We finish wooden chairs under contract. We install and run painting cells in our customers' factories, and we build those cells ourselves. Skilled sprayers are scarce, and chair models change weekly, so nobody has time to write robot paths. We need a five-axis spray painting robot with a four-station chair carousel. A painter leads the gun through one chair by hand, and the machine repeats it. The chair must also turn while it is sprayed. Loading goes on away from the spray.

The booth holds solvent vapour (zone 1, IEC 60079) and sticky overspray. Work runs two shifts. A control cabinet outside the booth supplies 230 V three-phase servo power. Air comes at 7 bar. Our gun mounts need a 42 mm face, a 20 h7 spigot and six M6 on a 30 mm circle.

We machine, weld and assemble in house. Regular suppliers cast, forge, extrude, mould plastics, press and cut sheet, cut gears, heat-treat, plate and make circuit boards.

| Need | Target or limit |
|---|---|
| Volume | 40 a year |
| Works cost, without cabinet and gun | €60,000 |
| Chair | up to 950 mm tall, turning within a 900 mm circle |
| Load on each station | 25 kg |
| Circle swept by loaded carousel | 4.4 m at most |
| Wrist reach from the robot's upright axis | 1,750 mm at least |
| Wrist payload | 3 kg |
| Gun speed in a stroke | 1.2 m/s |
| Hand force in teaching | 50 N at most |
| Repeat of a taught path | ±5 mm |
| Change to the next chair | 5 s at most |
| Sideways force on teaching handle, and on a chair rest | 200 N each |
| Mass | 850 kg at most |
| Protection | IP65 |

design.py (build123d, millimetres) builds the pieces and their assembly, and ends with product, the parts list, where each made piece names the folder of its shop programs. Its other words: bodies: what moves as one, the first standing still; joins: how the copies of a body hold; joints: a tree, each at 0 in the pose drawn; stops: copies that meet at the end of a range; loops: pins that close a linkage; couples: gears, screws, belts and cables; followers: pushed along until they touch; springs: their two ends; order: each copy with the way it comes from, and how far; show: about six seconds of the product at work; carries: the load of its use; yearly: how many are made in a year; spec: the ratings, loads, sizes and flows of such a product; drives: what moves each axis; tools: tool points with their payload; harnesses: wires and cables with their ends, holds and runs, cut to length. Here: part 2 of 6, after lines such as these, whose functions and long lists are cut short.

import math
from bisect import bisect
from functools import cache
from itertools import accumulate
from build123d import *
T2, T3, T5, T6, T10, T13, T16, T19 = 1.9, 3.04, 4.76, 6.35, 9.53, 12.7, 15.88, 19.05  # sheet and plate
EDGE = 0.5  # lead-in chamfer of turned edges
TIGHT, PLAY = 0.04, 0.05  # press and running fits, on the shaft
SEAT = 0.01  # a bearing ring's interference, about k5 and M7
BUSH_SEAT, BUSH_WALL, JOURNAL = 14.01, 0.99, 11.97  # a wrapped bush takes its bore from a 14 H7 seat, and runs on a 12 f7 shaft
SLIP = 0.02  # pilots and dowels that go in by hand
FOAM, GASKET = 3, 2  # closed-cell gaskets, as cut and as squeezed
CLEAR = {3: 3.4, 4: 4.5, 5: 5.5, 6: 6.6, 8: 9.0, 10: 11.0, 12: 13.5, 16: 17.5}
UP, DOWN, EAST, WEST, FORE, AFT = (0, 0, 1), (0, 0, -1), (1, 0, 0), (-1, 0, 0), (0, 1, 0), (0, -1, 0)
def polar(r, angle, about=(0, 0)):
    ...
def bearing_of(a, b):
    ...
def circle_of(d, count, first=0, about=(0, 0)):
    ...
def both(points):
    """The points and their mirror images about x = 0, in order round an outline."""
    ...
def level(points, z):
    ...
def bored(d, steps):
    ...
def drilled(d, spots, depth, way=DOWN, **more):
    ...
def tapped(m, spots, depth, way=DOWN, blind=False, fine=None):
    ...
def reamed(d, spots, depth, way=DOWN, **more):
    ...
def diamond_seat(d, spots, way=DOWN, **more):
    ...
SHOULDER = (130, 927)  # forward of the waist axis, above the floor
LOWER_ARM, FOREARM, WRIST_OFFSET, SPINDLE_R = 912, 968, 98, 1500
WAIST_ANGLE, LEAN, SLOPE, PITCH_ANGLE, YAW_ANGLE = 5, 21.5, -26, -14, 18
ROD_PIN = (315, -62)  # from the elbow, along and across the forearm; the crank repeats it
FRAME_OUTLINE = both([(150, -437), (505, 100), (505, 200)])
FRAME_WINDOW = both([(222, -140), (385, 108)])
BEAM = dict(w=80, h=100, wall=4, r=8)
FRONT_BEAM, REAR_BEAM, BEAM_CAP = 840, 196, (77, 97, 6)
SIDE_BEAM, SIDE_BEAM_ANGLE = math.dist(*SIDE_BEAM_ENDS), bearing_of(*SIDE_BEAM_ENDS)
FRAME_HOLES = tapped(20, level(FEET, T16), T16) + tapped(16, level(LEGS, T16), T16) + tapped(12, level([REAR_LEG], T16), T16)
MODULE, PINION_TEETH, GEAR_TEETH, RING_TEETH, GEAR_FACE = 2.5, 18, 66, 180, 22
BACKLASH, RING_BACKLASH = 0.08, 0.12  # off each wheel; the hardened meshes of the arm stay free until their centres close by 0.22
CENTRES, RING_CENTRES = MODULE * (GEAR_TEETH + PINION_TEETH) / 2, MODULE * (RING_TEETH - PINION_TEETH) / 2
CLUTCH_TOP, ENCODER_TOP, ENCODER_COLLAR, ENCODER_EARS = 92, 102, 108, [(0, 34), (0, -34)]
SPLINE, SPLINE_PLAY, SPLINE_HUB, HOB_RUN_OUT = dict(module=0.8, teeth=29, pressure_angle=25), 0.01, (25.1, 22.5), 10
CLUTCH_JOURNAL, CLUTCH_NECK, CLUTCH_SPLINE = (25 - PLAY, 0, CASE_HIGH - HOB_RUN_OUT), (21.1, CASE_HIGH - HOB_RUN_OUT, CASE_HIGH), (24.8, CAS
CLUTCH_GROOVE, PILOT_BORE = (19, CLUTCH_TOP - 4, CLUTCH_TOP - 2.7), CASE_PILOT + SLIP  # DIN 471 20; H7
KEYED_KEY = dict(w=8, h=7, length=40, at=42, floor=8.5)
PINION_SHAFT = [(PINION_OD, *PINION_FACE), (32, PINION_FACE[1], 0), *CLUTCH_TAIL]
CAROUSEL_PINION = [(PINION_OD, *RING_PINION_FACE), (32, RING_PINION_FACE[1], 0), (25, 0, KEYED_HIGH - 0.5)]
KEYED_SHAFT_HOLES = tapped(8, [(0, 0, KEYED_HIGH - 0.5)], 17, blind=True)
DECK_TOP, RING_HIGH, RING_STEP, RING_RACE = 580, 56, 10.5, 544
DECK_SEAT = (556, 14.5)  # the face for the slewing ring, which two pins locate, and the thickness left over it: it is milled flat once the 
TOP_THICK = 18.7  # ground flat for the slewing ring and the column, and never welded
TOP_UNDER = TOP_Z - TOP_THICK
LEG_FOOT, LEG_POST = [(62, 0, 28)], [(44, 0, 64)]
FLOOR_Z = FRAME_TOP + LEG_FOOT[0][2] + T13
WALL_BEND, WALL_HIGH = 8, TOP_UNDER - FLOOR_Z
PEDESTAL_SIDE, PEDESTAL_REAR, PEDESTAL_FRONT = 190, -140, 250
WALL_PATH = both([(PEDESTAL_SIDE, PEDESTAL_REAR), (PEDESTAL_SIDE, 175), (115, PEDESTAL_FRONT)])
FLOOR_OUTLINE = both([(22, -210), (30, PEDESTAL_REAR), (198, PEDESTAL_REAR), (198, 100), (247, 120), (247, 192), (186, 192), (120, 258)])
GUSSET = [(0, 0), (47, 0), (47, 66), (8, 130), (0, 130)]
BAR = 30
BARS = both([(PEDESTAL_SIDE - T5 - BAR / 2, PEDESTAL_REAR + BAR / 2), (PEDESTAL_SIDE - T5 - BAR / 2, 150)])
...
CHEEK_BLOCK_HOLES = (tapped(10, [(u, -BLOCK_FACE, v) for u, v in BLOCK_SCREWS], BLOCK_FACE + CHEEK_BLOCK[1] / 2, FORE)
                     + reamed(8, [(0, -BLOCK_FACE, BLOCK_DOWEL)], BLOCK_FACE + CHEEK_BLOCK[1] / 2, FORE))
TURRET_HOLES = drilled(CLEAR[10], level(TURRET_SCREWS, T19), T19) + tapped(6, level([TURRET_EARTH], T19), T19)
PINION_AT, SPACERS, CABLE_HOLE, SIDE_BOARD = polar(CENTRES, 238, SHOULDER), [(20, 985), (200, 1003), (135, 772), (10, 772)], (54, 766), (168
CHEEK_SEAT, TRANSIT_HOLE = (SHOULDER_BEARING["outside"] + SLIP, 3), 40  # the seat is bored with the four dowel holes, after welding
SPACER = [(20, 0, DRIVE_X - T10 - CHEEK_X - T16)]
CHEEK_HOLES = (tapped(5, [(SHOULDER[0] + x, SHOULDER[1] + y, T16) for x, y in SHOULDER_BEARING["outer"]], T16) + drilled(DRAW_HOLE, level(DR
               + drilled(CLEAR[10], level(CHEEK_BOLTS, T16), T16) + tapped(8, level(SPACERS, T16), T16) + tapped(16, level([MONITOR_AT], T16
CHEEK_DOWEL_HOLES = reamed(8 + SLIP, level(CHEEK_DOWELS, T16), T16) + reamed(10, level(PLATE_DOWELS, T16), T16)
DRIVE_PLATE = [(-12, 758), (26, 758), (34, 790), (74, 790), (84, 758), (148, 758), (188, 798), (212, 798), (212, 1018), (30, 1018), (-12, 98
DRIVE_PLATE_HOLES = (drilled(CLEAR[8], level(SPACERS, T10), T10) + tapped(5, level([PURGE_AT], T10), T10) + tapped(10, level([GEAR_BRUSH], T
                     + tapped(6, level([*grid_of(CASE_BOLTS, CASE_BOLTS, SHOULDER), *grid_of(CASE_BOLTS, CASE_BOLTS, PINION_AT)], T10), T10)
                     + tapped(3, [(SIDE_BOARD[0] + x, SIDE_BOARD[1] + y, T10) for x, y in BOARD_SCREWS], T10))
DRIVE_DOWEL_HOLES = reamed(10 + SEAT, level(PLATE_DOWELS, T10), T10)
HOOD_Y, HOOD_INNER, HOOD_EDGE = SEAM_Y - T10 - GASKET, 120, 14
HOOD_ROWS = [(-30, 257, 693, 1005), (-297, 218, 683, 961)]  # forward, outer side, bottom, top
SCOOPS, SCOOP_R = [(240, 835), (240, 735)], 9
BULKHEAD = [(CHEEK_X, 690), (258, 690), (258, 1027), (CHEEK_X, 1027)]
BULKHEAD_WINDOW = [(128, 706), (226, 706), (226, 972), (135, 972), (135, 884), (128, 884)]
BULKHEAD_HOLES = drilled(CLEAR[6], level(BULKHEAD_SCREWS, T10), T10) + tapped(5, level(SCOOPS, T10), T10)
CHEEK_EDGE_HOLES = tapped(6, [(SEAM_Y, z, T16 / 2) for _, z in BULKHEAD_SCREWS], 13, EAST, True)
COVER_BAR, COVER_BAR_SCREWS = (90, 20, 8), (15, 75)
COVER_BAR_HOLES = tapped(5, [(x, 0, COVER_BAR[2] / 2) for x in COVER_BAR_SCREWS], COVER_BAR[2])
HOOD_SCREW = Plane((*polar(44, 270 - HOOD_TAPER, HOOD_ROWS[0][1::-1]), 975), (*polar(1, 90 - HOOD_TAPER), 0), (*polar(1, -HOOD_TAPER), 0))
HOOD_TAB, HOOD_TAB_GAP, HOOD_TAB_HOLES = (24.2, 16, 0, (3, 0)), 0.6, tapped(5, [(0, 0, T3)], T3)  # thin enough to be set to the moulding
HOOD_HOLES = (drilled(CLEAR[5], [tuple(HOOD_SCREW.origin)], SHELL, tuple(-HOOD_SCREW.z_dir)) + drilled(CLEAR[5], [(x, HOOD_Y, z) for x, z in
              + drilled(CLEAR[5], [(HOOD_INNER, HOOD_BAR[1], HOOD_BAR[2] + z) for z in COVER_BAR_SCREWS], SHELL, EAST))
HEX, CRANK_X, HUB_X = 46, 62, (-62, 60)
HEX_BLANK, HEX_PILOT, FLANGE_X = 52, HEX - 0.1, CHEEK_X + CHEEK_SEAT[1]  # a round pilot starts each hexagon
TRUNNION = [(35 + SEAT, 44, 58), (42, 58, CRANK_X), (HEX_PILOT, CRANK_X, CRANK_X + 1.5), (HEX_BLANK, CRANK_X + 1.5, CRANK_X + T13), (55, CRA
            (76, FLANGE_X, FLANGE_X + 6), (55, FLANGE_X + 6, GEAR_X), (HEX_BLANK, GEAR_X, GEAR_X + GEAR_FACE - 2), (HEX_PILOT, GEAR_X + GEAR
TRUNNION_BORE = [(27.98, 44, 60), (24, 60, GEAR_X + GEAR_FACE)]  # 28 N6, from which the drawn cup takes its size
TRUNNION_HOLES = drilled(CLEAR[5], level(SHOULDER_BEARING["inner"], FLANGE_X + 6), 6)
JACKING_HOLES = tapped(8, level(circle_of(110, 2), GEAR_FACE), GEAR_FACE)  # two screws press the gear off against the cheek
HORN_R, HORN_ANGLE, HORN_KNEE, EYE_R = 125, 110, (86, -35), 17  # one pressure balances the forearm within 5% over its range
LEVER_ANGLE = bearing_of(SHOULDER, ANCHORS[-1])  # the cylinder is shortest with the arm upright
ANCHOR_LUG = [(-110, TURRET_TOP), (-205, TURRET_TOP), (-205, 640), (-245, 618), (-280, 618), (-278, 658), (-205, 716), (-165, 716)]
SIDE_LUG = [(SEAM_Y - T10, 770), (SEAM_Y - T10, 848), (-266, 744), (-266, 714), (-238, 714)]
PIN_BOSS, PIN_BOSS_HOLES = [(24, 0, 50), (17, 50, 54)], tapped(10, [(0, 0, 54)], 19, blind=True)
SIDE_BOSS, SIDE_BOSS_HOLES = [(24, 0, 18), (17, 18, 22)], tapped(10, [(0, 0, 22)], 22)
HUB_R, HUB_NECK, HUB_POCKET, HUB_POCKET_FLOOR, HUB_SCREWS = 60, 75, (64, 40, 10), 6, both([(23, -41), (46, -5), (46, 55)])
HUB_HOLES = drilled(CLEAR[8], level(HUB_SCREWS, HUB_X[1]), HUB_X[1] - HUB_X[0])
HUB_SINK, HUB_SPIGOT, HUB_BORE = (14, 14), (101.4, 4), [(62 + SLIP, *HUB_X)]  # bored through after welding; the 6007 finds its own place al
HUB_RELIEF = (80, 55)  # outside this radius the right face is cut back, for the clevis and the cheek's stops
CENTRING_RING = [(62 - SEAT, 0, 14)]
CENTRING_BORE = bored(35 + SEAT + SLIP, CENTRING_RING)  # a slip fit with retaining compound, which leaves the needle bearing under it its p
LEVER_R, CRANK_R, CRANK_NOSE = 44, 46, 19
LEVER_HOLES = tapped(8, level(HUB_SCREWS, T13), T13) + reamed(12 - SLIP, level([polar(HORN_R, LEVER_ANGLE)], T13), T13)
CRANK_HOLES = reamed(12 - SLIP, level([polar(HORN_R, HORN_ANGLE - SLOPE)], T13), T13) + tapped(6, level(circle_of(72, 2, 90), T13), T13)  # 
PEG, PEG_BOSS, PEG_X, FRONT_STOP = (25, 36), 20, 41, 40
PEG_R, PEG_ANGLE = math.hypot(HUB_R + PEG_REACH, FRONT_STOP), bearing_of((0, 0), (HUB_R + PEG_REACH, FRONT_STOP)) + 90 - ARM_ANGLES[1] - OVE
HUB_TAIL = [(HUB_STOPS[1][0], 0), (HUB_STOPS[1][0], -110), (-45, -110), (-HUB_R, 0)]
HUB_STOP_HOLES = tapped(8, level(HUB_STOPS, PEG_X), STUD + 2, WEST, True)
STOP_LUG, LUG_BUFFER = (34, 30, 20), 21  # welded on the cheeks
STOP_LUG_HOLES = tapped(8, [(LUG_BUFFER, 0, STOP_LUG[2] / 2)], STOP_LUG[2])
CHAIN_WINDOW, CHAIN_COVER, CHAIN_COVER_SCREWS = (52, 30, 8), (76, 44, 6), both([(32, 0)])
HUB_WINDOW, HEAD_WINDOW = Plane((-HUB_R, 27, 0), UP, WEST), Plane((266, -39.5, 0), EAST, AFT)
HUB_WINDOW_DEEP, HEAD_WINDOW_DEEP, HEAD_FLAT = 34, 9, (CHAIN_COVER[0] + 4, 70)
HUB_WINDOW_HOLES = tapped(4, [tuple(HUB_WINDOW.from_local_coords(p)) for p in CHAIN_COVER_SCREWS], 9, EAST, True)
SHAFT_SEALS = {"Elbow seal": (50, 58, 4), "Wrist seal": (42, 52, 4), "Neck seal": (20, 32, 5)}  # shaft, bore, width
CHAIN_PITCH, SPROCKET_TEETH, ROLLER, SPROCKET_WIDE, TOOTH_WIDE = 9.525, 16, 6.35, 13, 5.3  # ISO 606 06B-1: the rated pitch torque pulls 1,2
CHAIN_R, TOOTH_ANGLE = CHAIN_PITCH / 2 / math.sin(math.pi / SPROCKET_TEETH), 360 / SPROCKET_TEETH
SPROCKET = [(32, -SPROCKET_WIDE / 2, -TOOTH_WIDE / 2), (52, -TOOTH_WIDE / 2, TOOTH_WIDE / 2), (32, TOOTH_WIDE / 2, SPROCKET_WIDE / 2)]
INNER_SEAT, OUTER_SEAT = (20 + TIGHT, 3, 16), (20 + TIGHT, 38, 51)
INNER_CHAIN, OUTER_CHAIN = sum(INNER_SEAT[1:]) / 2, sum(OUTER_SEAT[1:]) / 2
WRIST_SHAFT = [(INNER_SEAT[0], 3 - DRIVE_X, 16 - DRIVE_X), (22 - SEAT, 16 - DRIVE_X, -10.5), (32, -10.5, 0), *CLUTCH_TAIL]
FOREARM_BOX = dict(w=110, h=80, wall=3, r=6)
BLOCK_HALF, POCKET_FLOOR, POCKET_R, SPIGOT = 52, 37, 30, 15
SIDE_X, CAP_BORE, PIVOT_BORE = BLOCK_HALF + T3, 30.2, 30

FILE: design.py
CAP_SPIGOT = 2.9  # leaves the forearm 0.28 of end play between its thrust washers; the brushes' sprung carbons follow it
ELBOW_CAP, ELBOW_CAP_BORE = [(PIVOT_BORE + TIGHT, -CAP_SPIGOT, 0), (78, 0, 3), (54, 3, 7), (30, 7, 10)], [(JOURNAL + SEAT - TIGHT, -CAP_SPIGOT, 4), (6.6, 4, 10)]  # tight in the cover and on the shaft
TIP_CAP = [(30, -3, 0), (56, 0, 4), (34, 4, 7)]
ELBOW_SHAFT = [(JOURNAL, -SIDE_X - 4, SIDE_X + 4)]
ELBOW_SHAFT_HOLES = [h for s in (1, -1) for h in tapped(6, [(0, 0, s * ELBOW_SHAFT[0][2])], 12, (0, 0, -s), True)]
LUG, LUG_EARS, LUG_GAP, LUG_FLOOR, LUG_FOOT = (64, 94, 14), (-24, 22), 16, 18, 14  # base length, width, nose; the foot reaches the tube's side walls
LUG_HOLES = reamed(12, [(0, 0, LUG_EARS[1])], 14) + tapped(10, [(0, 0, LUG_EARS[0])], 16, UP)
HOSE_GUIDES, HOSE_Z, HOSE_D, RIVET_HEAD = (148, 430, 700), 82, 24, 1
TURNBUCKLE_HOLES = [(FOREARM / 2, 35), (FOREARM / 2, -35)]
CLIP_SCREWS = [(18, 0), (-18, 0)]
FOREARM_HOLES = (drilled(6, [(y, x, FOREARM_BOX["h"] / 2) for y in HOSE_GUIDES[1:] for x, _ in CLIP_SCREWS], FOREARM_BOX["wall"])
                 + drilled(25, level(TURNBUCKLE_HOLES, -FOREARM_BOX["h"] / 2), FOREARM_BOX["wall"], UP))
FORK_CLIP_HOLES = tapped(4, [(HOSE_GUIDES[0], FOREARM_BOX["h"] / 2, x) for x, _ in CLIP_SCREWS], 10, AFT, True)

# ---------------------------------------------------------------- wrist
WRIST_R, WRIST_TOP, WRIST_END, MITRE_BACK, CHAMBER, NECK_PILOT = 34, 36, -33, 32, 52, 46
PITCH_FACE = BLOCK_HALF + T6 + 1  # from the forearm's middle: here the housing is screwed and dowelled to the steel hub of the pitch sprocket
WRIST_FACE, CHAMBER_FLOOR, WRIST_PILOT, TIP_SEAT = WRIST_OFFSET - PITCH_FACE, MITRE_BACK + 1.5, 20 + SLIP, 23
PITCH_HUB = [*SPROCKET[:2], (36, *SPROCKET[2][1:]), (SHAFT_SEALS["Wrist seal"][0], SPROCKET_WIDE / 2, PITCH_FACE - OUTER_CHAIN)]
PITCH_SCREWS, PITCH_DOWELS = circle_of(33, 6), circle_of(33, 2, 90)  # the screws' friction alone holds 70 N m, against a peak of 40
PITCH_HUB_HOLES = tapped(4, level(PITCH_SCREWS, PITCH_HUB[-1][2]), 6, blind=True) + reamed(4, level(PITCH_DOWELS, PITCH_HUB[-1][2]), 6.5, blind=True)
SEAL_SEAT, SEAL_WAY = (SHAFT_SEALS["Wrist seal"][1], T6 - SHAFT_SEALS["Wrist seal"][2], T6), 45
FLANGED_BUSH, GEAR_SHIM = dict(d=20, t=1, length=9), 1  # the driving mitre gear's thrust goes by a hard shim, chosen to set its lash, into the bush's flange
SLEEVE_ENDS, BUSH_SINK = (-36.5, WRIST_OFFSET - MITRE_BACK - GEAR_SHIM - FLANGED_BUSH["t"]), -35.7
TIP_BORE = [(47 - SEAT, -POCKET_FLOOR, -TIP_SEAT), (42, -TIP_SEAT, TIP_SEAT), (47 - SEAT, TIP_SEAT, POCKET_FLOOR)]  # two 6005 seats
PITCH_SEAT = (*OUTER_SEAT[:2], 56)  # the press fit ends short of the bush
PITCH_SLEEVE = [(30, SLEEVE_ENDS[0], -35), (25 + SEAT, -35, PITCH_SEAT[1]), PITCH_SEAT, (20 - SEAT, PITCH_SEAT[2], SLEEVE_ENDS[1])]
PITCH_SLEEVE_BORE = [(FLANGED_BUSH["d"] + 1, SLEEVE_ENDS[0], BUSH_SINK), (BUSH_SEAT, BUSH_SINK, SLEEVE_ENDS[1])]
PITCH_SPACER = [(30, TIP_SEAT + 12, OUTER_SEAT[1])]
MITRE_BORE, MITRE_FLAT = 10, 4  # D bores; the flat is measured from the axis
MITRE_FRONT, MITRE_SEAT = 14.7, (MITRE_BORE - SEAT, 15, MITRE_BACK)  # the gears slide on, and end screws clamp them
YAW_JOURNAL = (JOURNAL, MITRE_BACK + GEAR_SHIM - WRIST_OFFSET, FLANGED_BUSH["t"] - BUSH_SINK + PLAY)
YAW_SHAFT = [(MITRE_SEAT[0], MITRE_SEAT[1] - WRIST_OFFSET, YAW_JOURNAL[1]), YAW_JOURNAL, (26, YAW_JOURNAL[2], OUTER_SEAT[1]), OUTER_SEAT]
YAW_SHAFT_HOLES = tapped(4, [(0, 0, YAW_SHAFT[0][1])], 8, UP, True)
NECK_SCREWS, DOME_SCREWS, FLANGE_SCREWS = circle_of(55, 4, 45), circle_of(60, 4, 45), circle_of(30, 6)
WRIST_HOLES = (tapped(4, level(NECK_SCREWS, WRIST_TOP), 8, blind=True) + tapped(3, [(WRIST_END, y, z) for y, z in DOME_SCREWS], 8, EAST, True)
               + drilled(CLEAR[4], [(WRIST_FACE, *at) for at in PITCH_SCREWS], WRIST_FACE - CHAMBER_FLOOR, WEST)
               + reamed(4 + SLIP, [(WRIST_FACE, *at) for at in PITCH_DOWELS], WRIST_FACE - CHAMBER_FLOOR, WEST))
NECK_TOP = 68  # a shaft seal closes the bore over the upper bearing
NECK, NECK_BORE = [(NECK_PILOT - PLAY, 33, WRIST_TOP), (64, WRIST_TOP, 42), (42, 42, NECK_TOP)], [(32 - SEAT, 33, 42), (28, 42, 53), (32 - SEAT, 53, NECK_TOP)]
NECK_HOLES = drilled(CLEAR[4], level(NECK_SCREWS, 42), 6)
DOME, DOME_CROWN, DOME_SINK = [(CHAMBER - PLAY, -3, 0), (2 * WRIST_R, 0, 20)], 12, (6.5, 9)  # rounded for the hoses that wind over it
DOME_HOLES = drilled(CLEAR[3], level(DOME_SCREWS, DOME_SINK[1]), DOME_SINK[1])
FLANGE_Z = 77  # tool flange: 42 face, 20 h7 spigot, six M6 on 30
TOOL_FLANGE = [MITRE_SEAT, (15 + SEAT, MITRE_BACK, 62), (SHAFT_SEALS["Neck seal"][0], 62, NECK_TOP + 1), (42, NECK_TOP + 1, FLANGE_Z), (20 - SEAT, FLANGE_Z, FLANGE_Z + 3)]
FLANGE_DOWEL = (0, -16)  # clocks the gun's bracket
FLANGE_HOLES = tapped(6, level(FLANGE_SCREWS, FLANGE_Z), 8) + tapped(4, [(0, 0, MITRE_SEAT[1])], 8, UP, True) + reamed(5, level([FLANGE_DOWEL], FLANGE_Z), 8)
GUN_Z, GUN_REAR, NOZZLE, GUN_SCREWS, HANDLE_AT = 126, 75, 312, [(0, 90), (0, 120)], (0, 150)
INLET_D, INLET_FLARE, INLET_DEEP = 14.5, 21, 24  # the gun's rear shroud grips the hoses, and its flare keeps them from kinking
GUN_PORT_Y, GUN_PORTS = 148, dict(zip(("paint", "atomising air", "turbine air", "trigger air"), circle_of(17, 4, 45)))
BRACKET_HOLES = (drilled(CLEAR[6], level(FLANGE_SCREWS, T19), T19) + tapped(8, level([HANDLE_AT], T19), T19)
                 + drilled(CLEAR[5], level(GUN_SCREWS, T19), T19) + reamed(20, [(0, 0, T19)], T19) + diamond_seat(5, level([FLANGE_DOWEL], 0), UP, blind=True))
HANDLE_PIN, HANDLE_HOLES = [(12, -112, -80), (16, -80, -8), (24, -8, 0)], tapped(8, [(0, 0, 0)], 17, blind=True)

# ---------------------------------------------------------------- bought units
BALL_BEARINGS = {6002: (15, 20.4, 32, 9), 6005: (25, 32, 47, 12), 6007: (35, 44, 62, 14), 6809: (45, 49, 58, 7)}  # bore, inner ring, outside, width
SLEWING_HOLES = tapped(12, level(DECK_BOLTS, RING_HIGH), 24)
CLUTCH_HOLES, ENCODER_LEAD = tapped(3, level(ENCODER_EARS, CLUTCH_TOP), 8), (-35, 0, 97)
CLUTCH_PORTS = {side: (-48, 7 * side, 78) for side in (1, -1)}  # one takes the air, the other passes it on or is plugged
COLLAR_HOLES = tapped(3, [(11, 0, ENCODER_COLLAR - 3)], 7, WEST)
MONITOR_LEAD, SWITCH_LEAD, DOG_SWITCH_SOCKET, VALVE_LEAD, SAFE_ENTRY = (-15, 0, 15), (0, 0, -14), (0, 0, -30), (-14, -19, 54), (0, 0, 76)
MOTOR_SOCKET = {750: (54, 0, 112), 400: (0, 0, 135)}  # mouths of the M17 sockets: angled forward, and straight out of the rear
RECEIVER_HOLES, REGULATOR_HOLES = tapped(6, level(RECEIVER_SCREWS, 0), 13, UP), tapped(4, level(REGULATOR_SCREWS, 0), 9, UP)
GUN_HOLES, GUN_AXIS = tapped(5, level(GUN_SCREWS, FLANGE_Z + T19), 12, UP), Plane((0, 0, GUN_Z), EAST, FORE)


# ================================================================ features, used inside a BuildPart
def disc(d, z0, z1, at=(0, 0), on=Plane.XY, mode=Mode.ADD):
    add(Solid.make_cylinder(d / 2, z1 - z0, Plane(on.from_local_coords((*at, z0)), on.x_dir, on.z_dir)), mode=mode)


def block(xs, ys, zs, mode=Mode.ADD):
    add(Solid.make_box(xs[1] - xs[0], ys[1] - ys[0], zs[1] - zs[0], Plane((xs[0], ys[0], zs[0]))), mode=mode)


def pad(sketch, z0, z1, on=Plane.XY, mode=Mode.ADD):
    extrude(on.offset(z0) * sketch, amount=z1 - z0, dir=on.z_dir, mode=mode)


def outline(points, r=0):
    with BuildSketch() as sketch:
        turn = sum(a[0] * b[1] - a[1] * b[0] for a, b in zip(points, [*points[1:], points[0]]))
        Polygon(*(points if turn > 0 else points[::-1]), align=None)
        if r:
            fillet(sketch.vertices(), r)
    return sketch.sketch


def oblong(w, h, r=0, at=(0, 0)):
    return outline([(at[0] + i * w / 2, at[1] + j * h / 2) for i, j in ((-1, -1), (1, -1), (1, 1), (-1, 1))], r)


def link(a, ra, b, rb):
    """Two circles and the tangents between them."""
    way, lean = bearing_of(a, b), math.degrees(math.acos((ra - rb) / math.dist(a, b)))
    with BuildSketch() as sketch:
        with BuildLine():
            first = ThreePointArc(polar(ra, way + lean, a), polar(ra, way + 180, a), polar(ra, way - lean, a))
            second = ThreePointArc(polar(rb, way - lean, b), polar(rb, way, b), polar(rb, way + lean, b))
            Line(first @ 1, second @ 0)
            Line(second @ 1, first @ 0)
        make_face()
    return sketch.sketch


def hexagon(flats):
    return outline(circle_of(flats / math.cos(math.pi / 6), 6))


def double_d(d=20, flats=FLATS):
    with BuildSketch() as sketch:
        Circle(d / 2)
        Rectangle(2 * d, flats, mode=Mode.INTERSECT)
    return sketch.sketch


def stepped(steps, side, edge=EDGE):
    """(r, z) along turned steps (d, from, to), their outer corners chamfered; side is 1 outside and -1 in a bore."""
    points = []
    for k, (d, z0, z1) in enumerate(steps):
        for z, way, beside in ((z0, 1, steps[k - 1][0] if k else None), (z1, -1, steps[k + 1][0] if k + 1 < len(steps) else None)):
            proud = edge and (beside is None or side * (d - beside) > 2 * edge)
            points += [(d / 2 - side * edge, z), (d / 2, z + way * edge)][::way] if proud else [(d / 2, z)]
    return points


def spin(points, on=Plane.XY, mode=Mode.ADD):
    revolve(Plane(on.origin, on.x_dir, -on.y_dir) * outline(points), Axis(on.origin, on.z_dir), mode=mode)


def turned(steps, bore=(), edge=EDGE, on=Plane.XY, mode=Mode.ADD):
    inside = stepped(bore, -1, edge) if bore else [(0, steps[0][1]), (0, steps[-1][2])]
    spin(stepped(steps, 1, edge) + inside[::-1], on, mode)


def drill_depth(hole):
    return hole["depth"] + (3 * hole.get("pitch", 0) if hole.get("blind") else 0)


def drill(holes):
    """Plain, countersunk and tapped holes; threads stand at their major diameter."""
    cutters = []
    for h in holes:
        on, d, deep = Plane(h["at"], z_dir=h["along"]), h["d"], drill_depth(h)
        cutters.append(Solid.make_cylinder(h.get("tap", d) / 2, h["depth"], on))
        if h.get("blind"):
            cutters += [Solid.make_cylinder(d / 2, deep, on), Solid.make_cone(d / 2, 0, 0.3 * d, on.offset(deep))]
        if "countersink" in h:
            cutters.append(Solid.make_cone(h["countersink"] / 2, d / 2, (h["countersink"] - d) / 2, on))
    add(cutters, mode=Mode.SUBTRACT)


def mill_flats(seat):
    d, z0, z1 = seat
    half = (FLATS + d - 20) / 2
    block((-d, d), (half, d), (z0, z1), Mode.SUBTRACT)
    block((-d, d), (-d, -half), (z0, z1), Mode.SUBTRACT)


def mill_hexagon(flats, z0, z1):
    with BuildSketch(mode=Mode.PRIVATE) as corners:
        Circle(flats)
        add(hexagon(flats), mode=Mode.SUBTRACT)
    pad(corners.sketch, z0, z1, mode=Mode.SUBTRACT)


def groove(d, z0, z1):
    turned([(d + 4, z0, z1)], [(d, z0, z1)], edge=0, mode=Mode.SUBTRACT)


def key_outline(key):
    ends = [(0, key["at"] + s * (key["length"] - key["w"]) / 2) for s in (-1, 1)]
    return link(ends[0], key["w"] / 2, ends[1], key["w"] / 2)


def keyseat(key):
    pad(key_outline(key), key["floor"], 20, Plane.YZ, Mode.SUBTRACT)


def band(path, t, r):
    """A bent sheet seen from its edge: path is its outside, turning left; r is the inner radius."""
    with BuildSketch() as sketch:
        with BuildLine():
            ways = [bearing_of(a, b) for a, b in zip(path, path[1:])]
            turns = [(a, (b - a) % 360) for a, b in zip([ways[0], *ways], [*ways, ways[-1]])]
            inside = [polar(t / math.cos(math.radians(turn / 2)), a + 90 + turn / 2, p) for p, (a, turn) in zip(path, turns)]
            FilletPolyline(*path, radius=r + t)
            FilletPolyline(*inside, radius=r)
            Line(path[0], inside[0])
            Line(path[-1], inside[-1])
        make_face()
    return sketch.sketch


def teeth_outline(module, teeth, tip, root, backlash, pressure_angle=20):
    """Involute teeth, the first one on +x."""
    pitch = module * teeth / 2
    base = pitch * math.cos(math.radians(pressure_angle))
    roll = lambda r: math.tan(math.acos(base / r)) - math.acos(base / r)
    half = lambda r: math.degrees((math.pi * module / 2 - backlash) / 2 / pitch + roll(pitch) - roll(max(r, base)))
    start = max(root, base)
    with BuildSketch() as sketch:
        edges = []
        for k in range(teeth):
            a, b = 360 * k / teeth, 360 * (k + 1) / teeth
            for s in (-1, 1):
                edges.append(Edge.make_three_point_arc(*(polar(r, a + s * half(r)) for r in (start, (start + tip) / 2, tip))))
                if root < start:
                    edges.append(Edge.make_line(polar(root, a + s * half(root)), polar(start, a + s * half(start))))
            edges.append(Edge.make_line(polar(tip, a - half(tip)), polar(tip, a + half(tip))))
            edges.append(Edge.make_line(polar(root, a + half(root)), polar(root, b - half(root))))
        make_face(edges)
    return sketch.sketch


def hob(teeth, z0, z1, mode=Mode.ADD, backlash=BACKLASH):
    pitch = MODULE * teeth / 2
    pad(teeth_outline(MODULE, teeth, pitch + MODULE * (1 if mode == Mode.ADD else 1.1), pitch - 1.25 * MODULE, backlash), z0, z1, mode=mode)


def hob_spline():
    d, z0, z1 = CLUTCH_SPLINE
    root = SPLINE["module"] * (SPLINE["teeth"] / 2 - 1.25)
    with BuildSketch(mode=Mode.PRIVATE) as gaps:
        Circle(d)
        add(teeth_outline(tip=d / 2 + 0.1, root=root, backlash=SPLINE_PLAY, **SPLINE), mode=Mode.SUBTRACT)
    pad(gaps.sketch, z0, z1, mode=Mode.SUBTRACT)


def section(x, half_y, half_z, n):
    """A superellipse across X, drafted 1.5 degrees each way from z = 0."""
    edges, lean = [], math.tan(math.radians(1.5)) * half_z
    for high in (half_z, -half_z):
        turns = [k * math.pi / 400 for k in range(401)]
        rise = [abs(math.sin(t)) ** (2 / n) if 0 < k < 400 else 0 for k, t in enumerate(turns)]
        fine = [Vector(x, (half_y - lean * r) * math.copysign(abs(math.cos(t)) ** (2 / n), math.cos(t)), high * r) for t, r in zip(turns, rise)]
        run = [0, *accumulate((b - a).length for a, b in zip(fine, fine[1:]))]
        spots = [(bisect(run, s := run[-1] * k / 12) - 1, s) for k in range(1, 12)]
        points = [fine[0], *(fine[i] + (fine[i + 1] - fine[i]) * ((s - run[i]) / (run[i + 1] - run[i])) for i, s in spots), fine[-1]]
        ways = [Vector(0, -lean, way * high).normalized() * (run[-1] / 12) for way in (1, -1)]
        edges.append(Edge.make_spline(points, ways, parameters=list(range(13)), scale=False))
    return Wire(edges)


def flowing(rows, count=24):
    """A smooth body through rows (x, half depth, half width, fullness), resampled evenly without overshoot."""
    rates = [[(v - u) / (b[0] - a[0]) for u, v in zip(a, b)] for a, b in zip(rows, rows[1:])]
    slopes = [rates[0], *([2 * p * q / (p + q) if p * q > 0 else 0 for p, q in zip(a, b)] for a, b in zip(rates, rates[1:])), rates[-1]]
    sections = []
    for i in range(count):
        x = rows[0][0] + (rows[-1][0] - rows[0][0]) * i / (count - 1)
        k = min(bisect([r[0] for r in rows], x) - 1, len(rows) - 2)
        h = rows[k + 1][0] - rows[k][0]
        t = (x - rows[k][0]) / h
        sections.append(section(*((1 + 2 * t) * (1 - t) ** 2 * a + t * (1 - t) ** 2 * h * p + t * t * (3 - 2 * t) * b + t * t * (t - 1) * h * q
                                  for a, b, p, q in zip(rows[k], rows[k + 1], slopes[k], slopes[k + 1]))))
    return Solid.make_loft(sections)


# ================================================================ families of made pieces
def plate(sketch, t, holes=(), bores=(), windows=(), seats=()):
    """A flat piece; sketch may be a diameter. bores: (d, centre) of its large round openings; seats: (d, from, to, centre)."""
    with BuildPart() as part:
        if isinstance(sketch, (int, float)):
            disc(sketch, 0, t)
        else:
            pad(sketch, 0, t)
        for d, at in bores:
            disc(d, 0, t, at, mode=Mode.SUBTRACT)
        for seat in seats:
            disc(*seat, mode=Mode.SUBTRACT)
        for window in windows:
            pad(window, 0, t, mode=Mode.SUBTRACT)
        if holes:
            drill(holes)
    return part.part


def round_piece(steps, bore=(), holes=(), flats=(), key=None, edge=EDGE):
    with BuildPart() as part:
        turned(steps, bore, edge)
        for seat in flats:
            mill_flats(seat)
        if key:
            keyseat(key)
        if holes:
            drill(holes)
    return part.part


def box_tube(size, x0, x1, start=(0, 0), end=(0, 0), holes=(), bore=0):
    """A hollow section along x; start and end are (mitre, bevel) of the saw cuts."""
    w, h, wall, r = size.values()
    with BuildPart() as part:
        pad(oblong(w, h, r), x0 - 2 * h, x1 + 2 * h, Plane.YZ)
        pad(oblong(w - 2 * wall, h - 2 * wall, r - wall), x0 - 2 * h, x1 + 2 * h, Plane.YZ, Mode.SUBTRACT)
        for x, cut, keep in ((x0, start, Keep.TOP), (x1, end, Keep.BOTTOM)):
            split(bisect_by=Plane((x, 0, 0), z_dir=(1, *(-math.tan(math.radians(a)) for a in cut))), keep=keep)
        if bore:
            disc(bore, -h, h, mode=Mode.SUBTRACT)
        if holes:
            drill(holes)
    return part.part


def flat_bar(x0, x1, w, h, holes=()):
    with BuildPart() as part:
        pad(oblong(w, h), x0, x1, Plane.YZ)
        if holes:
            drill(holes)
    return part.part


def spun_cup(d, high, r, t, holes=()):
    with BuildPart() as part:
        disc(d, 0, high)
        fillet(part.edges().group_by(Axis.Z)[0], r)
        offset(amount=-t, openings=part.faces().sort_by(Axis.Z)[-1])
        if holes:
            drill(holes)
    return part.part


# ================================================================ floor frame and pedestal
def make_frame_plate():
    return plate(outline(FRAME_OUTLINE, 10), T16, FRAME_HOLES, windows=[outline(FRAME_WINDOW, 12)])


def make_front_beam():
    return box_tube(BEAM, -FRONT_BEAM / 2, FRONT_BEAM / 2)


def make_side_beam():
    return box_tube(BEAM, 0, SIDE_BEAM, (SIDE_BEAM_ANGLE - 90, 0), (SIDE_BEAM_ANGLE - 90, 0))


def make_rear_beam():
    return box_tube(BEAM, -REAR_BEAM / 2, REAR_BEAM / 2)


def make_beam_cap():
    return plate(oblong(*BEAM_CAP), T3)


def make_leg_foot():
    return round_piece(LEG_FOOT, bored(CLEAR[16], LEG_FOOT))


def make_leg_post():
    return round_piece(LEG_POST, bored(CLEAR[16], LEG_POST))


def make_leg_gusset():
    return plate(outline(GUSSET), T10)


def make_pedestal_floor():
    w, h, wall, r = WELL.values()
    well = Rot(0, 0, WELL_ANGLE) * oblong(w - 2 * wall, h - 2 * wall, r - wall, (WELL_MIDDLE, 0))
    return plate(outline(FLOOR_OUTLINE, 6), T13, FLOOR_HOLES, [(BOTTLE_NECK + 0.4, at) for at in BOTTLES], [oblong(*FLOOR_WINDOW, (CENTRES, 0)), well])


def make_cable_well():
    return box_tube(WELL, 0, WELL_DEEP)


def make_well_cap():
    return plate(oblong(*WELL_CAP), T3)


def make_floor_hatch():
    return plate(oblong(*FLOOR_HATCH), T3, FLOOR_HATCH_HOLES)


def make_floor_gasket():
    return plate(oblong(*FLOOR_HATCH), FOAM, bores=[(CLEAR[4], at) for at in FLOOR_HATCH_SCREWS], windows=[oblong(*FLOOR_WINDOW)])


def make_pedestal_wall():
    with BuildPart() as part:
        pad(band(WALL_PATH, T5, WALL_BEND), 0, WALL_HIGH)
        pad(oblong(*SOCKET_WINDOW, 3, (SOCKET[0], SOCKET[1] - FLOOR_Z)), -PEDESTAL_SIDE, T5 - PEDESTAL_SIDE, Plane.YZ, Mode.SUBTRACT)
        pad(oblong(*HATCH_WINDOW, (HATCH_AT[0], HATCH_AT[1] - FLOOR_Z)), PEDESTAL_SIDE - T5, PEDESTAL_SIDE, Plane.YZ, Mode.SUBTRACT)
        for x, z, d in (*WALL_GLANDS, SAFE_SOCKET):
            disc(d, -PEDESTAL_FRONT, T5 - PEDESTAL_FRONT, (x, z - FLOOR_Z), Plane.XZ, Mode.SUBTRACT)
        for y, z, _ in WALL_HOOKS:
            disc(HOOK_D + 0.1, -PEDESTAL_SIDE, T5 - PEDESTAL_SIDE, (y, z - FLOOR_Z), Plane.YZ, Mode.SUBTRACT)
        drill(WALL_HOLES)
    return part.part


def make_hatch():
    return plate(oblong(*HATCH), T3, HATCH_HOLES)


def make_hatch_gasket():
    return plate(oblong(*HATCH), FOAM, bores=[(CLEAR[4], at) for at in HATCH_SCREWS], windows=[oblong(*HATCH_WINDOW)])


def make_corner_bar():
    return plate(oblong(BAR, BAR), WALL_HIGH, BAR_HOLES)


def tie_hook(stem):
    with BuildPart() as part:
        with BuildLine(Plane.XZ):
            FilletPolyline((0, 0), (0, stem), (HOOK_LEG, stem), radius=HOOK_BEND)
        with BuildSketch():
            Circle(HOOK_D / 2)
        sweep()
    return part.part


def make_short_hook():
    return tie_hook(SHORT_HOOK)


def make_long_hook():
    return tie_hook(LONG_HOOK)


def make_wall_hook():
    return tie_hook(WALL_HOOK)


def make_rear_panel():
    edge = both([(38, FLOOR_Z + 1), (38, FLOOR_Z - T13 - 4), (PEDESTAL_SIDE + 10, FLOOR_Z - T13 - 4), (PEDESTAL_SIDE + 10, TOP_UNDER - 1)])
    bores = [(136, (CENTRES, CAN_Z)), (MANIFOLD_D + 2, (-CENTRES, CAN_Z)), (16, (BARS[-1][0], PURGE_Z))]
    return plate(outline(edge, 3), T5, PANEL_HOLES, bores, [oblong(34, 16, 6, at) for at in REGULATORS])


def make_panel_rail():
    return flat_bar(-PANEL_RAIL[0] / 2, PANEL_RAIL[0] / 2, *PANEL_RAIL[1:], RAIL_HOLES)


def make_panel_gasket():
    middle = (0, FLOOR_Z + WALL_HIGH / 2)
    return plate(oblong(2 * PEDESTAL_SIDE, WALL_HIGH - 2, 3, middle), FOAM, bores=[*((CLEAR[6], at) for at in PANEL_BOLTS), (16, (BARS[-1][0], PURGE_Z))],
                 windows=[oblong(PANEL_RAIL[0], WALL_HIGH - 2 * PANEL_RAIL[2], 3, middle)])


def make_motor_can():
    return spun_cup(**CAN)


def make_drip_shelf():
    return plate(oblong(*SHELF, 2), T6)


def make_corner_guard():
    w, h, wall, length = GUARD.values()
    return plate(outline([(0, 0), (w, 0), (w, wall), (wall, wall), (wall, h), (0, h)]), length)


def make_top_plate():
    return plate(630, TOP_THICK, TOP_HOLES + TOP_DOWEL_HOLES, [(110, (0, 0)), (PILOT_BORE, CAROUSEL_DRIVE)])


def make_hanger():
    with BuildPart() as part:
        turned(HANGER, HANGER_BORE)
        split(bisect_by=Plane.YZ.offset(HANGER_MOUTH), keep=Keep.BOTTOM)
        drill(HANGER_HOLES)
    return part.part


def make_column():
    return round_piece(COLUMN, COLUMN_BORE, COLUMN_HOLES)

def make_waist_hub():
    return round_piece(WAIST_HUB, WAIST_HUB_BORE, WAIST_HUB_HOLES)


def make_waist_tube():
    return round_piece(WAIST_TUBE, WAIST_TUBE_BORE, WAIST_TUBE_HOLES)


def make_stop_block():
    d, deep = STOP_SINK
    return plate(outline(STOP_BLOCK), STOP_HIGH, STOP_HOLES, seats=[(d, STOP_HIGH - deep, STOP_HIGH, at) for at in STOP_SCREWS])


def make_anvil():
    return plate(outline(ANVIL), ANVIL_HIGH, ANVIL_HOLES + ANVIL_STUD_HOLES)


def make_waist_gear():
    with BuildPart() as part:
        hob(GEAR_TEETH, 0, GEAR_FACE)
        disc(*WAIST_GEAR_BORE[0], mode=Mode.SUBTRACT)
        drill(WAIST_GEAR_HOLES)
    return part.part


def make_waist_drive_plate():
    with BuildSketch() as blank:
        Circle(HANGER[0][0] / 2)
        add(outline(WAIST_PLATE))
    return plate(blank.sketch, T10, WAIST_PLATE_HOLES + MESH_HOLES, [(110, (0, 0)), (PILOT_BORE, (CENTRES, 0))])


def pinion(steps, backlash):
    turned(steps)
    hob(PINION_TEETH, steps[0][1], steps[-1][2], Mode.INTERSECT, backlash)


def make_pinion_shaft():
    with BuildPart() as part:
        pinion(PINION_SHAFT, BACKLASH)
        hob_spline()
        groove(*CLUTCH_GROOVE)
    return part.part


def make_carousel_pinion():
    with BuildPart() as part:
        pinion(CAROUSEL_PINION, RING_BACKLASH)
        keyseat(KEYED_KEY)
        drill(KEYED_SHAFT_HOLES)
    return part.part


# ================================================================ carousel
def make_deck():
    d, left = DECK_SEAT
    return plate(oblong(DECK, DECK, 4), T16, DECK_HOLES + DECK_DOWEL_HOLES, [(DECK_BORE, (0, 0))], seats=[(d, 0, T16 - left)])


def make_deck_seal():
    return plate(DECK_SEAL[0], DECK_SEAL[2], bores=[(DECK_SEAL[1], (0, 0))])


def make_edge_rib():
    return flat_bar(0, *EDGE_RIB)


def make_deck_rib():
    return flat_bar(0, *DECK_RIB)


def make_arm_foot():
    return plate(outline(FOOT_PLATE, 4), T13, FOOT_HOLES)


def make_arm_root():
    return box_tube(ARM, ARM_ROOT, ARM_KNEE, (0, ROOT_SLOPE), (-ARM_CRANK / 2, 0))


def make_arm_outer():
    return box_tube(ARM, 0, OUTER_TUBE, (ARM_CRANK / 2, 0), (0, TIP_SLOPE))


def make_arm_nose():
    return box_tube(NOSE, *NOSE_ENDS, holes=NOSE_HOLES, bore=NOSE_BORE)


def make_root_cap():
    return plate(oblong(*ROOT_CAP, 4), T3)


def make_chin_cap():
    return plate(oblong(*CHIN_CAP, 4), T3)


def make_rotator_housing():
    return round_piece(ROTATOR, ROTATOR_BORE, ROTATOR_HOLES)


def make_spindle():
    with BuildPart() as part:
        turned(SPINDLE)
        mill_hexagon(DOG_HEX - 2 * PLAY, *DOG_SEAT)
        drill(SPINDLE_HOLES)
    return part.part


def make_index_disc():
    return plate(160, T10, INDEX_HOLES, [(SPINDLE[-1][0] + 0.2, (0, 0))])


def make_spindle_spacer():
    return round_piece(SPINDLE_SPACER, bored(SPACER_BORE, SPINDLE_SPACER))


def make_spindle_sleeve():
    return round_piece(SPINDLE_SLEEVE, bored(SPACER_BORE, SPINDLE_SLEEVE))


def make_dog():
    return plate(oblong(*DOG), T13, DOG_HOLES, windows=[hexagon(DOG_HEX)])


def make_drum():
    return spun_cup(**DRUM, holes=DRUM_HOLES)


def make_fixture_hub():
    return plate(150, T10, FIXTURE_HOLES)


def make_long_bar():
    return box_tube(CROSS, -CROSS_SPAN / 2, CROSS_SPAN / 2)


def make_short_bar():
    return box_tube(CROSS, 0, SHORT_BAR)


def make_slider():
    return box_tube(SLIDER, -SLIDER_LENGTH / 2, SLIDER_LENGTH / 2, holes=SLIDER_HOLES)


def make_rest_blade():
    """Saw teeth carry the leg on points, so that the paint doesn't stick it down."""
    tips = range(BLADE // 2 - 2 * BLADE_TOOTH, -1, -BLADE_TOOTH)
    teeth = [p for x in tips for p in ((x + BLADE_TOOTH / 2, BLADE_HIGH - 5), (x + 1, BLADE_HIGH), (x - 1, BLADE_HIGH))][:-1]
    half = [(12, 0), (16, 16), (BLADE / 2, 16), (BLADE / 2, BLADE_HIGH + 10), (BLADE / 2 - 6, BLADE_HIGH + 10), *teeth]
    return plate(outline(both(half)), T5)


# ================================================================ spindle station
def make_station_foot():
    return plate(oblong(STATION[0] + 12, STATION[1] + 12, 8), T6, ANCHOR_HOLES)


def station_wall(gland):
    with BuildPart() as part:
        pad(band(STATION_PATH, T2, STATION_BEND), 0, STATION_WALL)
        if gland:
            for (*_, d), at in zip(WALL_GLANDS, (STATION_GLAND, STATION_MONITOR)):
                disc(d, 0, STATION[0], at, Plane.YZ, Mode.SUBTRACT)
    return part.part


def make_station_front():
    return station_wall(False)


def make_station_back():
    return station_wall(True)


def make_lid_rail():
    return flat_bar(-LID_RAIL[0] / 2, LID_RAIL[0] / 2, *LID_RAIL[1:], LID_RAIL_HOLES)


def make_end_rail():
    return flat_bar(-END_RAIL[0] / 2, END_RAIL[0] / 2, *END_RAIL[1:])


def make_lid_gasket():
    rim = 2 * (T2 + LID_RAIL[1])
    return plate(oblong(*STATION, 5, (0, STATION_Y)), FOAM, bores=[(CLEAR[6], at) for at in LID_SCREWS], windows=[oblong(STATION[0] - rim, STATION[1] - rim, 3, (0, STATION_Y))])


def make_station_lid():
    return plate(oblong(*STATION, 5, (0, STATION_Y)), T13, LID_HOLES, [(PILOT_BORE, (0, 0))])


def make_station_shaft():
    return round_piece(STATION_SHAFT, holes=KEYED_SHAFT_HOLES, key=KEYED_KEY)


def make_drive_disc():
    return plate(HEAD_D, T16, DRIVE_DISC_HOLES, [(STATION_SHAFT[0][0] + 0.2, (0, 0))])


def make_head_carrier():
    return flat_bar(-CARRIER[0] / 2, CARRIER[0] / 2, *CARRIER[1:], CARRIER_HOLES)


def make_guide_rod():
    return round_piece(GUIDE_ROD)


def make_centring_spring():
    outer = CENTRING_SPRING["outer"]
    return plate(outer, CENTRING_SPRING["fitted_length"], bores=[(outer - 2 * CENTRING_SPRING["wire"], (0, 0))])


def head_pocket():
    with BuildSketch() as sketch:
        for size in HEAD_POCKETS:
            RectangleRounded(*size)
    return sketch.sketch


def make_drive_head():
    """The dog's rollers run through the slot as the carousel indexes; both mouths flare, and pull straight a dog that stands up to 20 degrees off."""
    top = DRIVE_HEAD[0][2]
    with BuildPart() as part:
        turned(DRIVE_HEAD)
        pad(outline(HEAD_SLOT), top - HEAD_SLOT_DEEP, top, mode=Mode.SUBTRACT)
        pad(head_pocket(), 0, HEAD_POCKET_DEEP, mode=Mode.SUBTRACT)
        drill(DRIVE_HEAD_HOLES)
    return part.part


def make_switch_post():
    return plate(SWITCH_POST[0][0], SWITCH_POST[0][2], SWITCH_POST_HOLES)


# ================================================================ turret
def make_turret_plate():
    with BuildPart() as part:
        pad(outline(TURRET_PLATE), 0, T19)
        fillet(part.edges().filter_by(Axis.Z).group_by(Axis.Y)[-1], TURRET_CORNER)
        disc(TURRET_PILOT, 0, T19, mode=Mode.SUBTRACT)
        drill(TURRET_HOLES)
    return part.part


def make_turret_drum():
    d, high, t = TURRET_DRUM.values()
    return plate(d, high, bores=[(d - 2 * t, (0, 0))])


def make_waist_stack():
    return plate(*WAIST_STACK, bores=[(CABLE_BORE, (0, 0))])


def make_turret_skirt():
    return plate(band(SKIRT_PATH, T3, TURRET_CORNER - T3), SKIRT_HIGH)


def make_anchor_lug():
    return plate(outline(ANCHOR_LUG), T13)


def make_pin_boss():
    return round_piece(PIN_BOSS, holes=PIN_BOSS_HOLES)


def make_side_lug():
    return plate(outline(SIDE_LUG), T13)


def make_side_boss():
    return round_piece(SIDE_BOSS, holes=SIDE_BOSS_HOLES)


def cover_outline(inset=0):
    with BuildSketch() as sketch:
        add(outline(COVER_OUTLINE, COVER_CORNER))
        if inset:
            offset(amount=-inset)
    return sketch.sketch


def cheek_plate(side):
    foot, (d, deep) = TURRET_TOP + 0.5, CHEEK_SEAT  # it hangs on its dowels, clear of the turret plate
    with BuildPart() as part:
        pad(cover_outline(-COVER_MARGIN), 0, T16)
        pad(outline([(SEAM_Y, foot), (CHEEK_TOE, foot), (CHEEK_TOE, 760), (SEAM_Y, 760)]), 0, T16)
        split(bisect_by=Plane.YZ.offset(SEAM_Y))
        disc(92, 0, T16, SHOULDER, mode=Mode.SUBTRACT)
        disc(d, *((0, deep) if side > 0 else (T16 - deep, T16)), SHOULDER, mode=Mode.SUBTRACT)
        disc(TRANSIT_HOLE, 0, T16, CABLE_HOLE, mode=Mode.SUBTRACT)
        drill(CHEEK_HOLES + CHEEK_EDGE_HOLES + CHEEK_DOWEL_HOLES)
    return part.part


def make_left_cheek():
    return cheek_plate(-1)


def make_right_cheek():
    return cheek_plate(1)


def make_stop_lug():
    return flat_bar(0, *STOP_LUG, STOP_LUG_HOLES)


def make_cheek_block():
    length, w, h = CHEEK_BLOCK
    with BuildPart() as part:
        block((-length / 2, length / 2), (-BLOCK_FACE, w / 2), (-h / 2, h / 2))
        drill(CHEEK_BLOCK_HOLES)
    return part.part


def make_cover_bar():
    return flat_bar(0, *COVER_BAR, COVER_BAR_HOLES)


def make_cover_foot():
    return plate(outline(COVER_FOOT), T13, COVER_FOOT_HOLES)


def make_hood_tab():
    return plate(oblong(*HOOD_TAB), T3, HOOD_TAB_HOLES)


def make_spacer():
    return round_piece(SPACER, bored(CLEAR[8], SPACER))


def make_drive_plate():
    return plate(outline(DRIVE_PLATE, 10), T10, DRIVE_PLATE_HOLES + DRIVE_DOWEL_HOLES, [(PILOT_BORE, at) for at in (SHOULDER, PINION_AT)])


def make_bulkhead():
    with BuildPart() as part:
        pad(outline(BULKHEAD), 0, T10)
        fillet(part.edges().filter_by(Axis.Z).group_by(Axis.X)[-1], HOOD_EDGE)
        pad(outline(BULKHEAD_WINDOW, 3), 0, T10, mode=Mode.SUBTRACT)
        drill(BULKHEAD_HOLES)
    return part.part


@cache
def cover_body(inset=0, below=0):
    """The front cover as a closed body, running past its seam and its rim."""
    with BuildPart() as part:
        pad(cover_outline(inset), inset - below if below else 0, COVER_DEEP - inset)
        fillet(part.edges().group_by(Axis.Z)[-1], COVER_EDGE - inset)
        if below:
            fillet(part.edges().group_by(Axis.Z)[0], 10 - inset)
    return part.part


def cover(side):
    with BuildPart() as part:
        add(cover_body())
        add(cover_body(SHELL), mode=Mode.SUBTRACT)
        split(bisect_by=Plane.YZ.offset(SEAM_Y + GASKET))
        drill(COVER_HOLES)
        if side < 0:
            mirror(about=Plane.XY, mode=Mode.REPLACE)
    return part.part


def make_right_cover():
    return cover(1)


def make_left_cover():
    return cover(-1)


@cache
def hood_body(inset=0):
    """The motor hood as a closed body, running past its rim; two scoops lead to its screws."""
    with BuildPart() as part:
        loft([Plane.XZ.offset(-y) * outline([(HOOD_INNER + inset, z0 + inset), (x - inset, z0 + inset), (x - inset, z1 - inset), (HOOD_INNER + inset, z1 - inset)])
              for y, x, z0, z1 in hood_rows(inset)])
        fillet(part.edges(), HOOD_EDGE - inset)
        for x, z in SCOOPS:
            r, start = SCOOP_R + inset, HOOD_Y - SHELL + inset
            scoop = extrude(Plane.XZ.offset(-start) * link((x, z), r, (x + 40, z), r + 3), amount=190, dir=(0.06, -1, 0), mode=Mode.PRIVATE)
            add(scoop.fillet(2 + inset, scoop.edges().group_by(Axis.Y)[-1]), mode=Mode.SUBTRACT)
        flank = part.faces().filter_by(lambda face: len(face.inner_wires()) == len(SCOOPS))[0]
        fillet([edge for wire in flank.inner_wires() for edge in wire.edges()], 6 - inset)
    return part.part


def hood_rows(inset):
    front, rear = HOOD_ROWS
    share = inset / (front[0] - rear[0])
    return [[a + (b - a) * t for a, b in zip(front, rear)] for t in (share, 1 - share)]


def hood(side):
    with BuildPart() as part:
        add(hood_body())
        add(hood_body(SHELL), mode=Mode.SUBTRACT)
        split(bisect_by=Plane.XZ.offset(-HOOD_Y))
        drill(HOOD_HOLES)
        if side < 0:
            mirror(about=Plane.YZ, mode=Mode.REPLACE)
    return part.part


def make_right_hood():
    return hood(1)


def make_left_hood():
    return hood(-1)


def make_cover_gasket():
    with BuildPart() as part:
        pad(cover_outline(-COVER_MARGIN), 0, FOAM)
        pad(cover_outline(COVER_GASKET - COVER_MARGIN), 0, FOAM, mode=Mode.SUBTRACT)
        split(bisect_by=Plane.YZ.offset(SEAM_Y + FOAM))
    return part.part


def make_seam_gasket():
    """Between the bulkhead and the back of the front cover."""
    (x, z0), (_, z1) = BULKHEAD[1:3]
    with BuildPart() as part:
        pad(oblong(2 * x, z1 - z0, HOOD_EDGE, (0, (z0 + z1) / 2)), 0, FOAM)
        pad(oblong(2 * x - 24, z1 - z0 - 24, HOOD_EDGE, (0, (z0 + z1) / 2)), 0, FOAM, mode=Mode.SUBTRACT)
        split(bisect_by=Plane.YZ.offset(CHEEK_X + T16))
    return part.part


def make_hood_gasket():
    _, x, z0, z1 = hood_rows(HOOD_ROWS[0][0] - HOOD_Y)[0]
    w, h, middle = x - HOOD_INNER, z1 - z0, ((x + HOOD_INNER) / 2, (z0 + z1) / 2)
    return plate(oblong(w + 2 * COVER_MARGIN, h + COVER_MARGIN, HOOD_EDGE, middle), FOAM, bores=[(CLEAR[5], at) for at in SCOOPS],
                 windows=[oblong(w - 27.5, h - 16, 8, (middle[0] - 10, middle[1])), oblong(30, HOOD_TAB[1] + 2, 0, (x - SHELL - 14.5, HOOD_SCREW.origin.Z))])


def make_trunnion():
    with BuildPart() as part:
        turned(TRUNNION, TRUNNION_BORE)
        for d, z0, z1 in TRUNNION:
            if d == HEX_BLANK:
                mill_hexagon(HEX + TIGHT, z0, z1)
        drill(TRUNNION_HOLES)
    return part.part


def make_shoulder_gear():
    with BuildPart() as part:
        hob(GEAR_TEETH, 0, GEAR_FACE)
        pad(hexagon(HEX), 0, GEAR_FACE, mode=Mode.SUBTRACT)
        drill(JACKING_HOLES)
    return part.part


def make_crank():
    """x runs parallel to the forearm. The hooked horn takes the balance cylinder."""
    horn = HORN_ANGLE - SLOPE
    eye, knee = polar(HORN_R, horn), polar(math.hypot(*HORN_KNEE), horn + bearing_of((0, 0), HORN_KNEE))
    with BuildPart() as part:
        pad(link((0, 0), CRANK_R - 1, ROD_PIN, CRANK_NOSE), 0, T13)
        pad(link((0, 0), CRANK_R, polar(PEG_R, PEG_ANGLE), PEG_BOSS), 0, T13)
        pad(link((0, 0), LEVER_R, knee, 22), 0, T13)
        pad(link(knee, 21, eye, EYE_R), 0, T13)
        pad(hexagon(HEX), 0, T13, mode=Mode.SUBTRACT)
        drill(CRANK_HOLES)
    return part.part


def make_stop_peg():
    return plate(*PEG)


def make_shoulder_lever():
    with BuildPart() as part:
        disc(2 * HUB_R, 0, T13)
        pad(oblong(2 * HUB_R - 2, 72, 12, (0, 33)), 0, T13)
        pad(link((0, 0), LEVER_R, polar(HORN_R, LEVER_ANGLE), EYE_R), 0, T13)
        pad(hexagon(HEX), 0, T13, mode=Mode.SUBTRACT)
        drill(LEVER_HOLES)
    return part.part


def make_centring_ring():
    return round_piece(CENTRING_RING, CENTRING_BORE)


def make_wrist_drive_shaft():
    with BuildPart() as part:
        turned(WRIST_SHAFT)
        mill_flats(WRIST_SHAFT[0])
        hob_spline()
        groove(*CLUTCH_GROOVE)
    return part.part


def tooth_gap():
    return link((CHAIN_R, 0), ROLLER / 2 + 0.1, (CHAIN_R + 6, 0), ROLLER)


def sprocket(steps, edge, holes=()):
    with BuildPart() as part:
        turned(steps, edge=edge)
        with BuildSketch(mode=Mode.PRIVATE) as gaps:
            gap = tooth_gap()
            with PolarLocations(0, SPROCKET_TEETH):
                add(gap)
        pad(gaps.sketch, *SPROCKET[1][1:], mode=Mode.SUBTRACT)
        pad(double_d(), steps[0][1], steps[-1][2], mode=Mode.SUBTRACT)
        if holes:
            drill(holes)
    return part.part


def make_sprocket():
    return sprocket(SPROCKET, 0)


# ================================================================ arm
def bearing_seats(bore, x=0):
    """A through bore with a seat and its lead-in at each end."""
    turned(bore, edge=0, on=Plane((x, 0, 0)), mode=Mode.SUBTRACT)
    for r, z, inward in ((bore[0][0] / 2, bore[0][1], UP), (bore[-1][0] / 2, bore[-1][2], DOWN)):
        add(Solid.make_cone(r + EDGE, r - EDGE, 2 * EDGE, Plane((x, 0, z), z_dir=inward)), mode=Mode.SUBTRACT)


def hub_outline(tail):
    with BuildSketch() as sketch:
        Circle(HUB_R)
        Rectangle(2 * HUB_R, HUB_NECK, align=(Align.CENTER, Align.MIN))
        if tail:
            add(outline(HUB_TAIL))
            fillet(sketch.vertices().sort_by_distance((HUB_TAIL[0][0], -HUB_R, 0))[0], 10)
    return sketch.sketch


def make_arm_hub():
    """z is the shoulder axis and y runs up the arm."""
    top = Plane((0, 0, 0), (1, 0, 0), FORE)
    with BuildPart() as part:
        pad(hub_outline(False), HUB_X[0], 0)
        pad(hub_outline(True), 0, HUB_X[1])
        turned([(4 * HUB_RELIEF[0], HUB_RELIEF[1], HUB_X[1])], [(2 * HUB_RELIEF[0], HUB_RELIEF[1], HUB_X[1])], edge=0, mode=Mode.SUBTRACT)
        pad(oblong(*CHAIN_WINDOW), -HUB_WINDOW_DEEP, 0, HUB_WINDOW, Mode.SUBTRACT)
        disc(HUB_SPIGOT[0], HUB_NECK, HUB_NECK + HUB_SPIGOT[1], on=top)
        pad(oblong(*HUB_POCKET), HUB_POCKET_FLOOR, HUB_NECK + HUB_SPIGOT[1], top, Mode.SUBTRACT)
        bearing_seats(HUB_BORE)
        for at in HUB_SCREWS:
            disc(HUB_SINK[0], HUB_X[1] - HUB_SINK[1], HUB_X[1], at, mode=Mode.SUBTRACT)
        drill(HUB_HOLES + HUB_STOP_HOLES + HUB_WINDOW_HOLES)
    return part.part
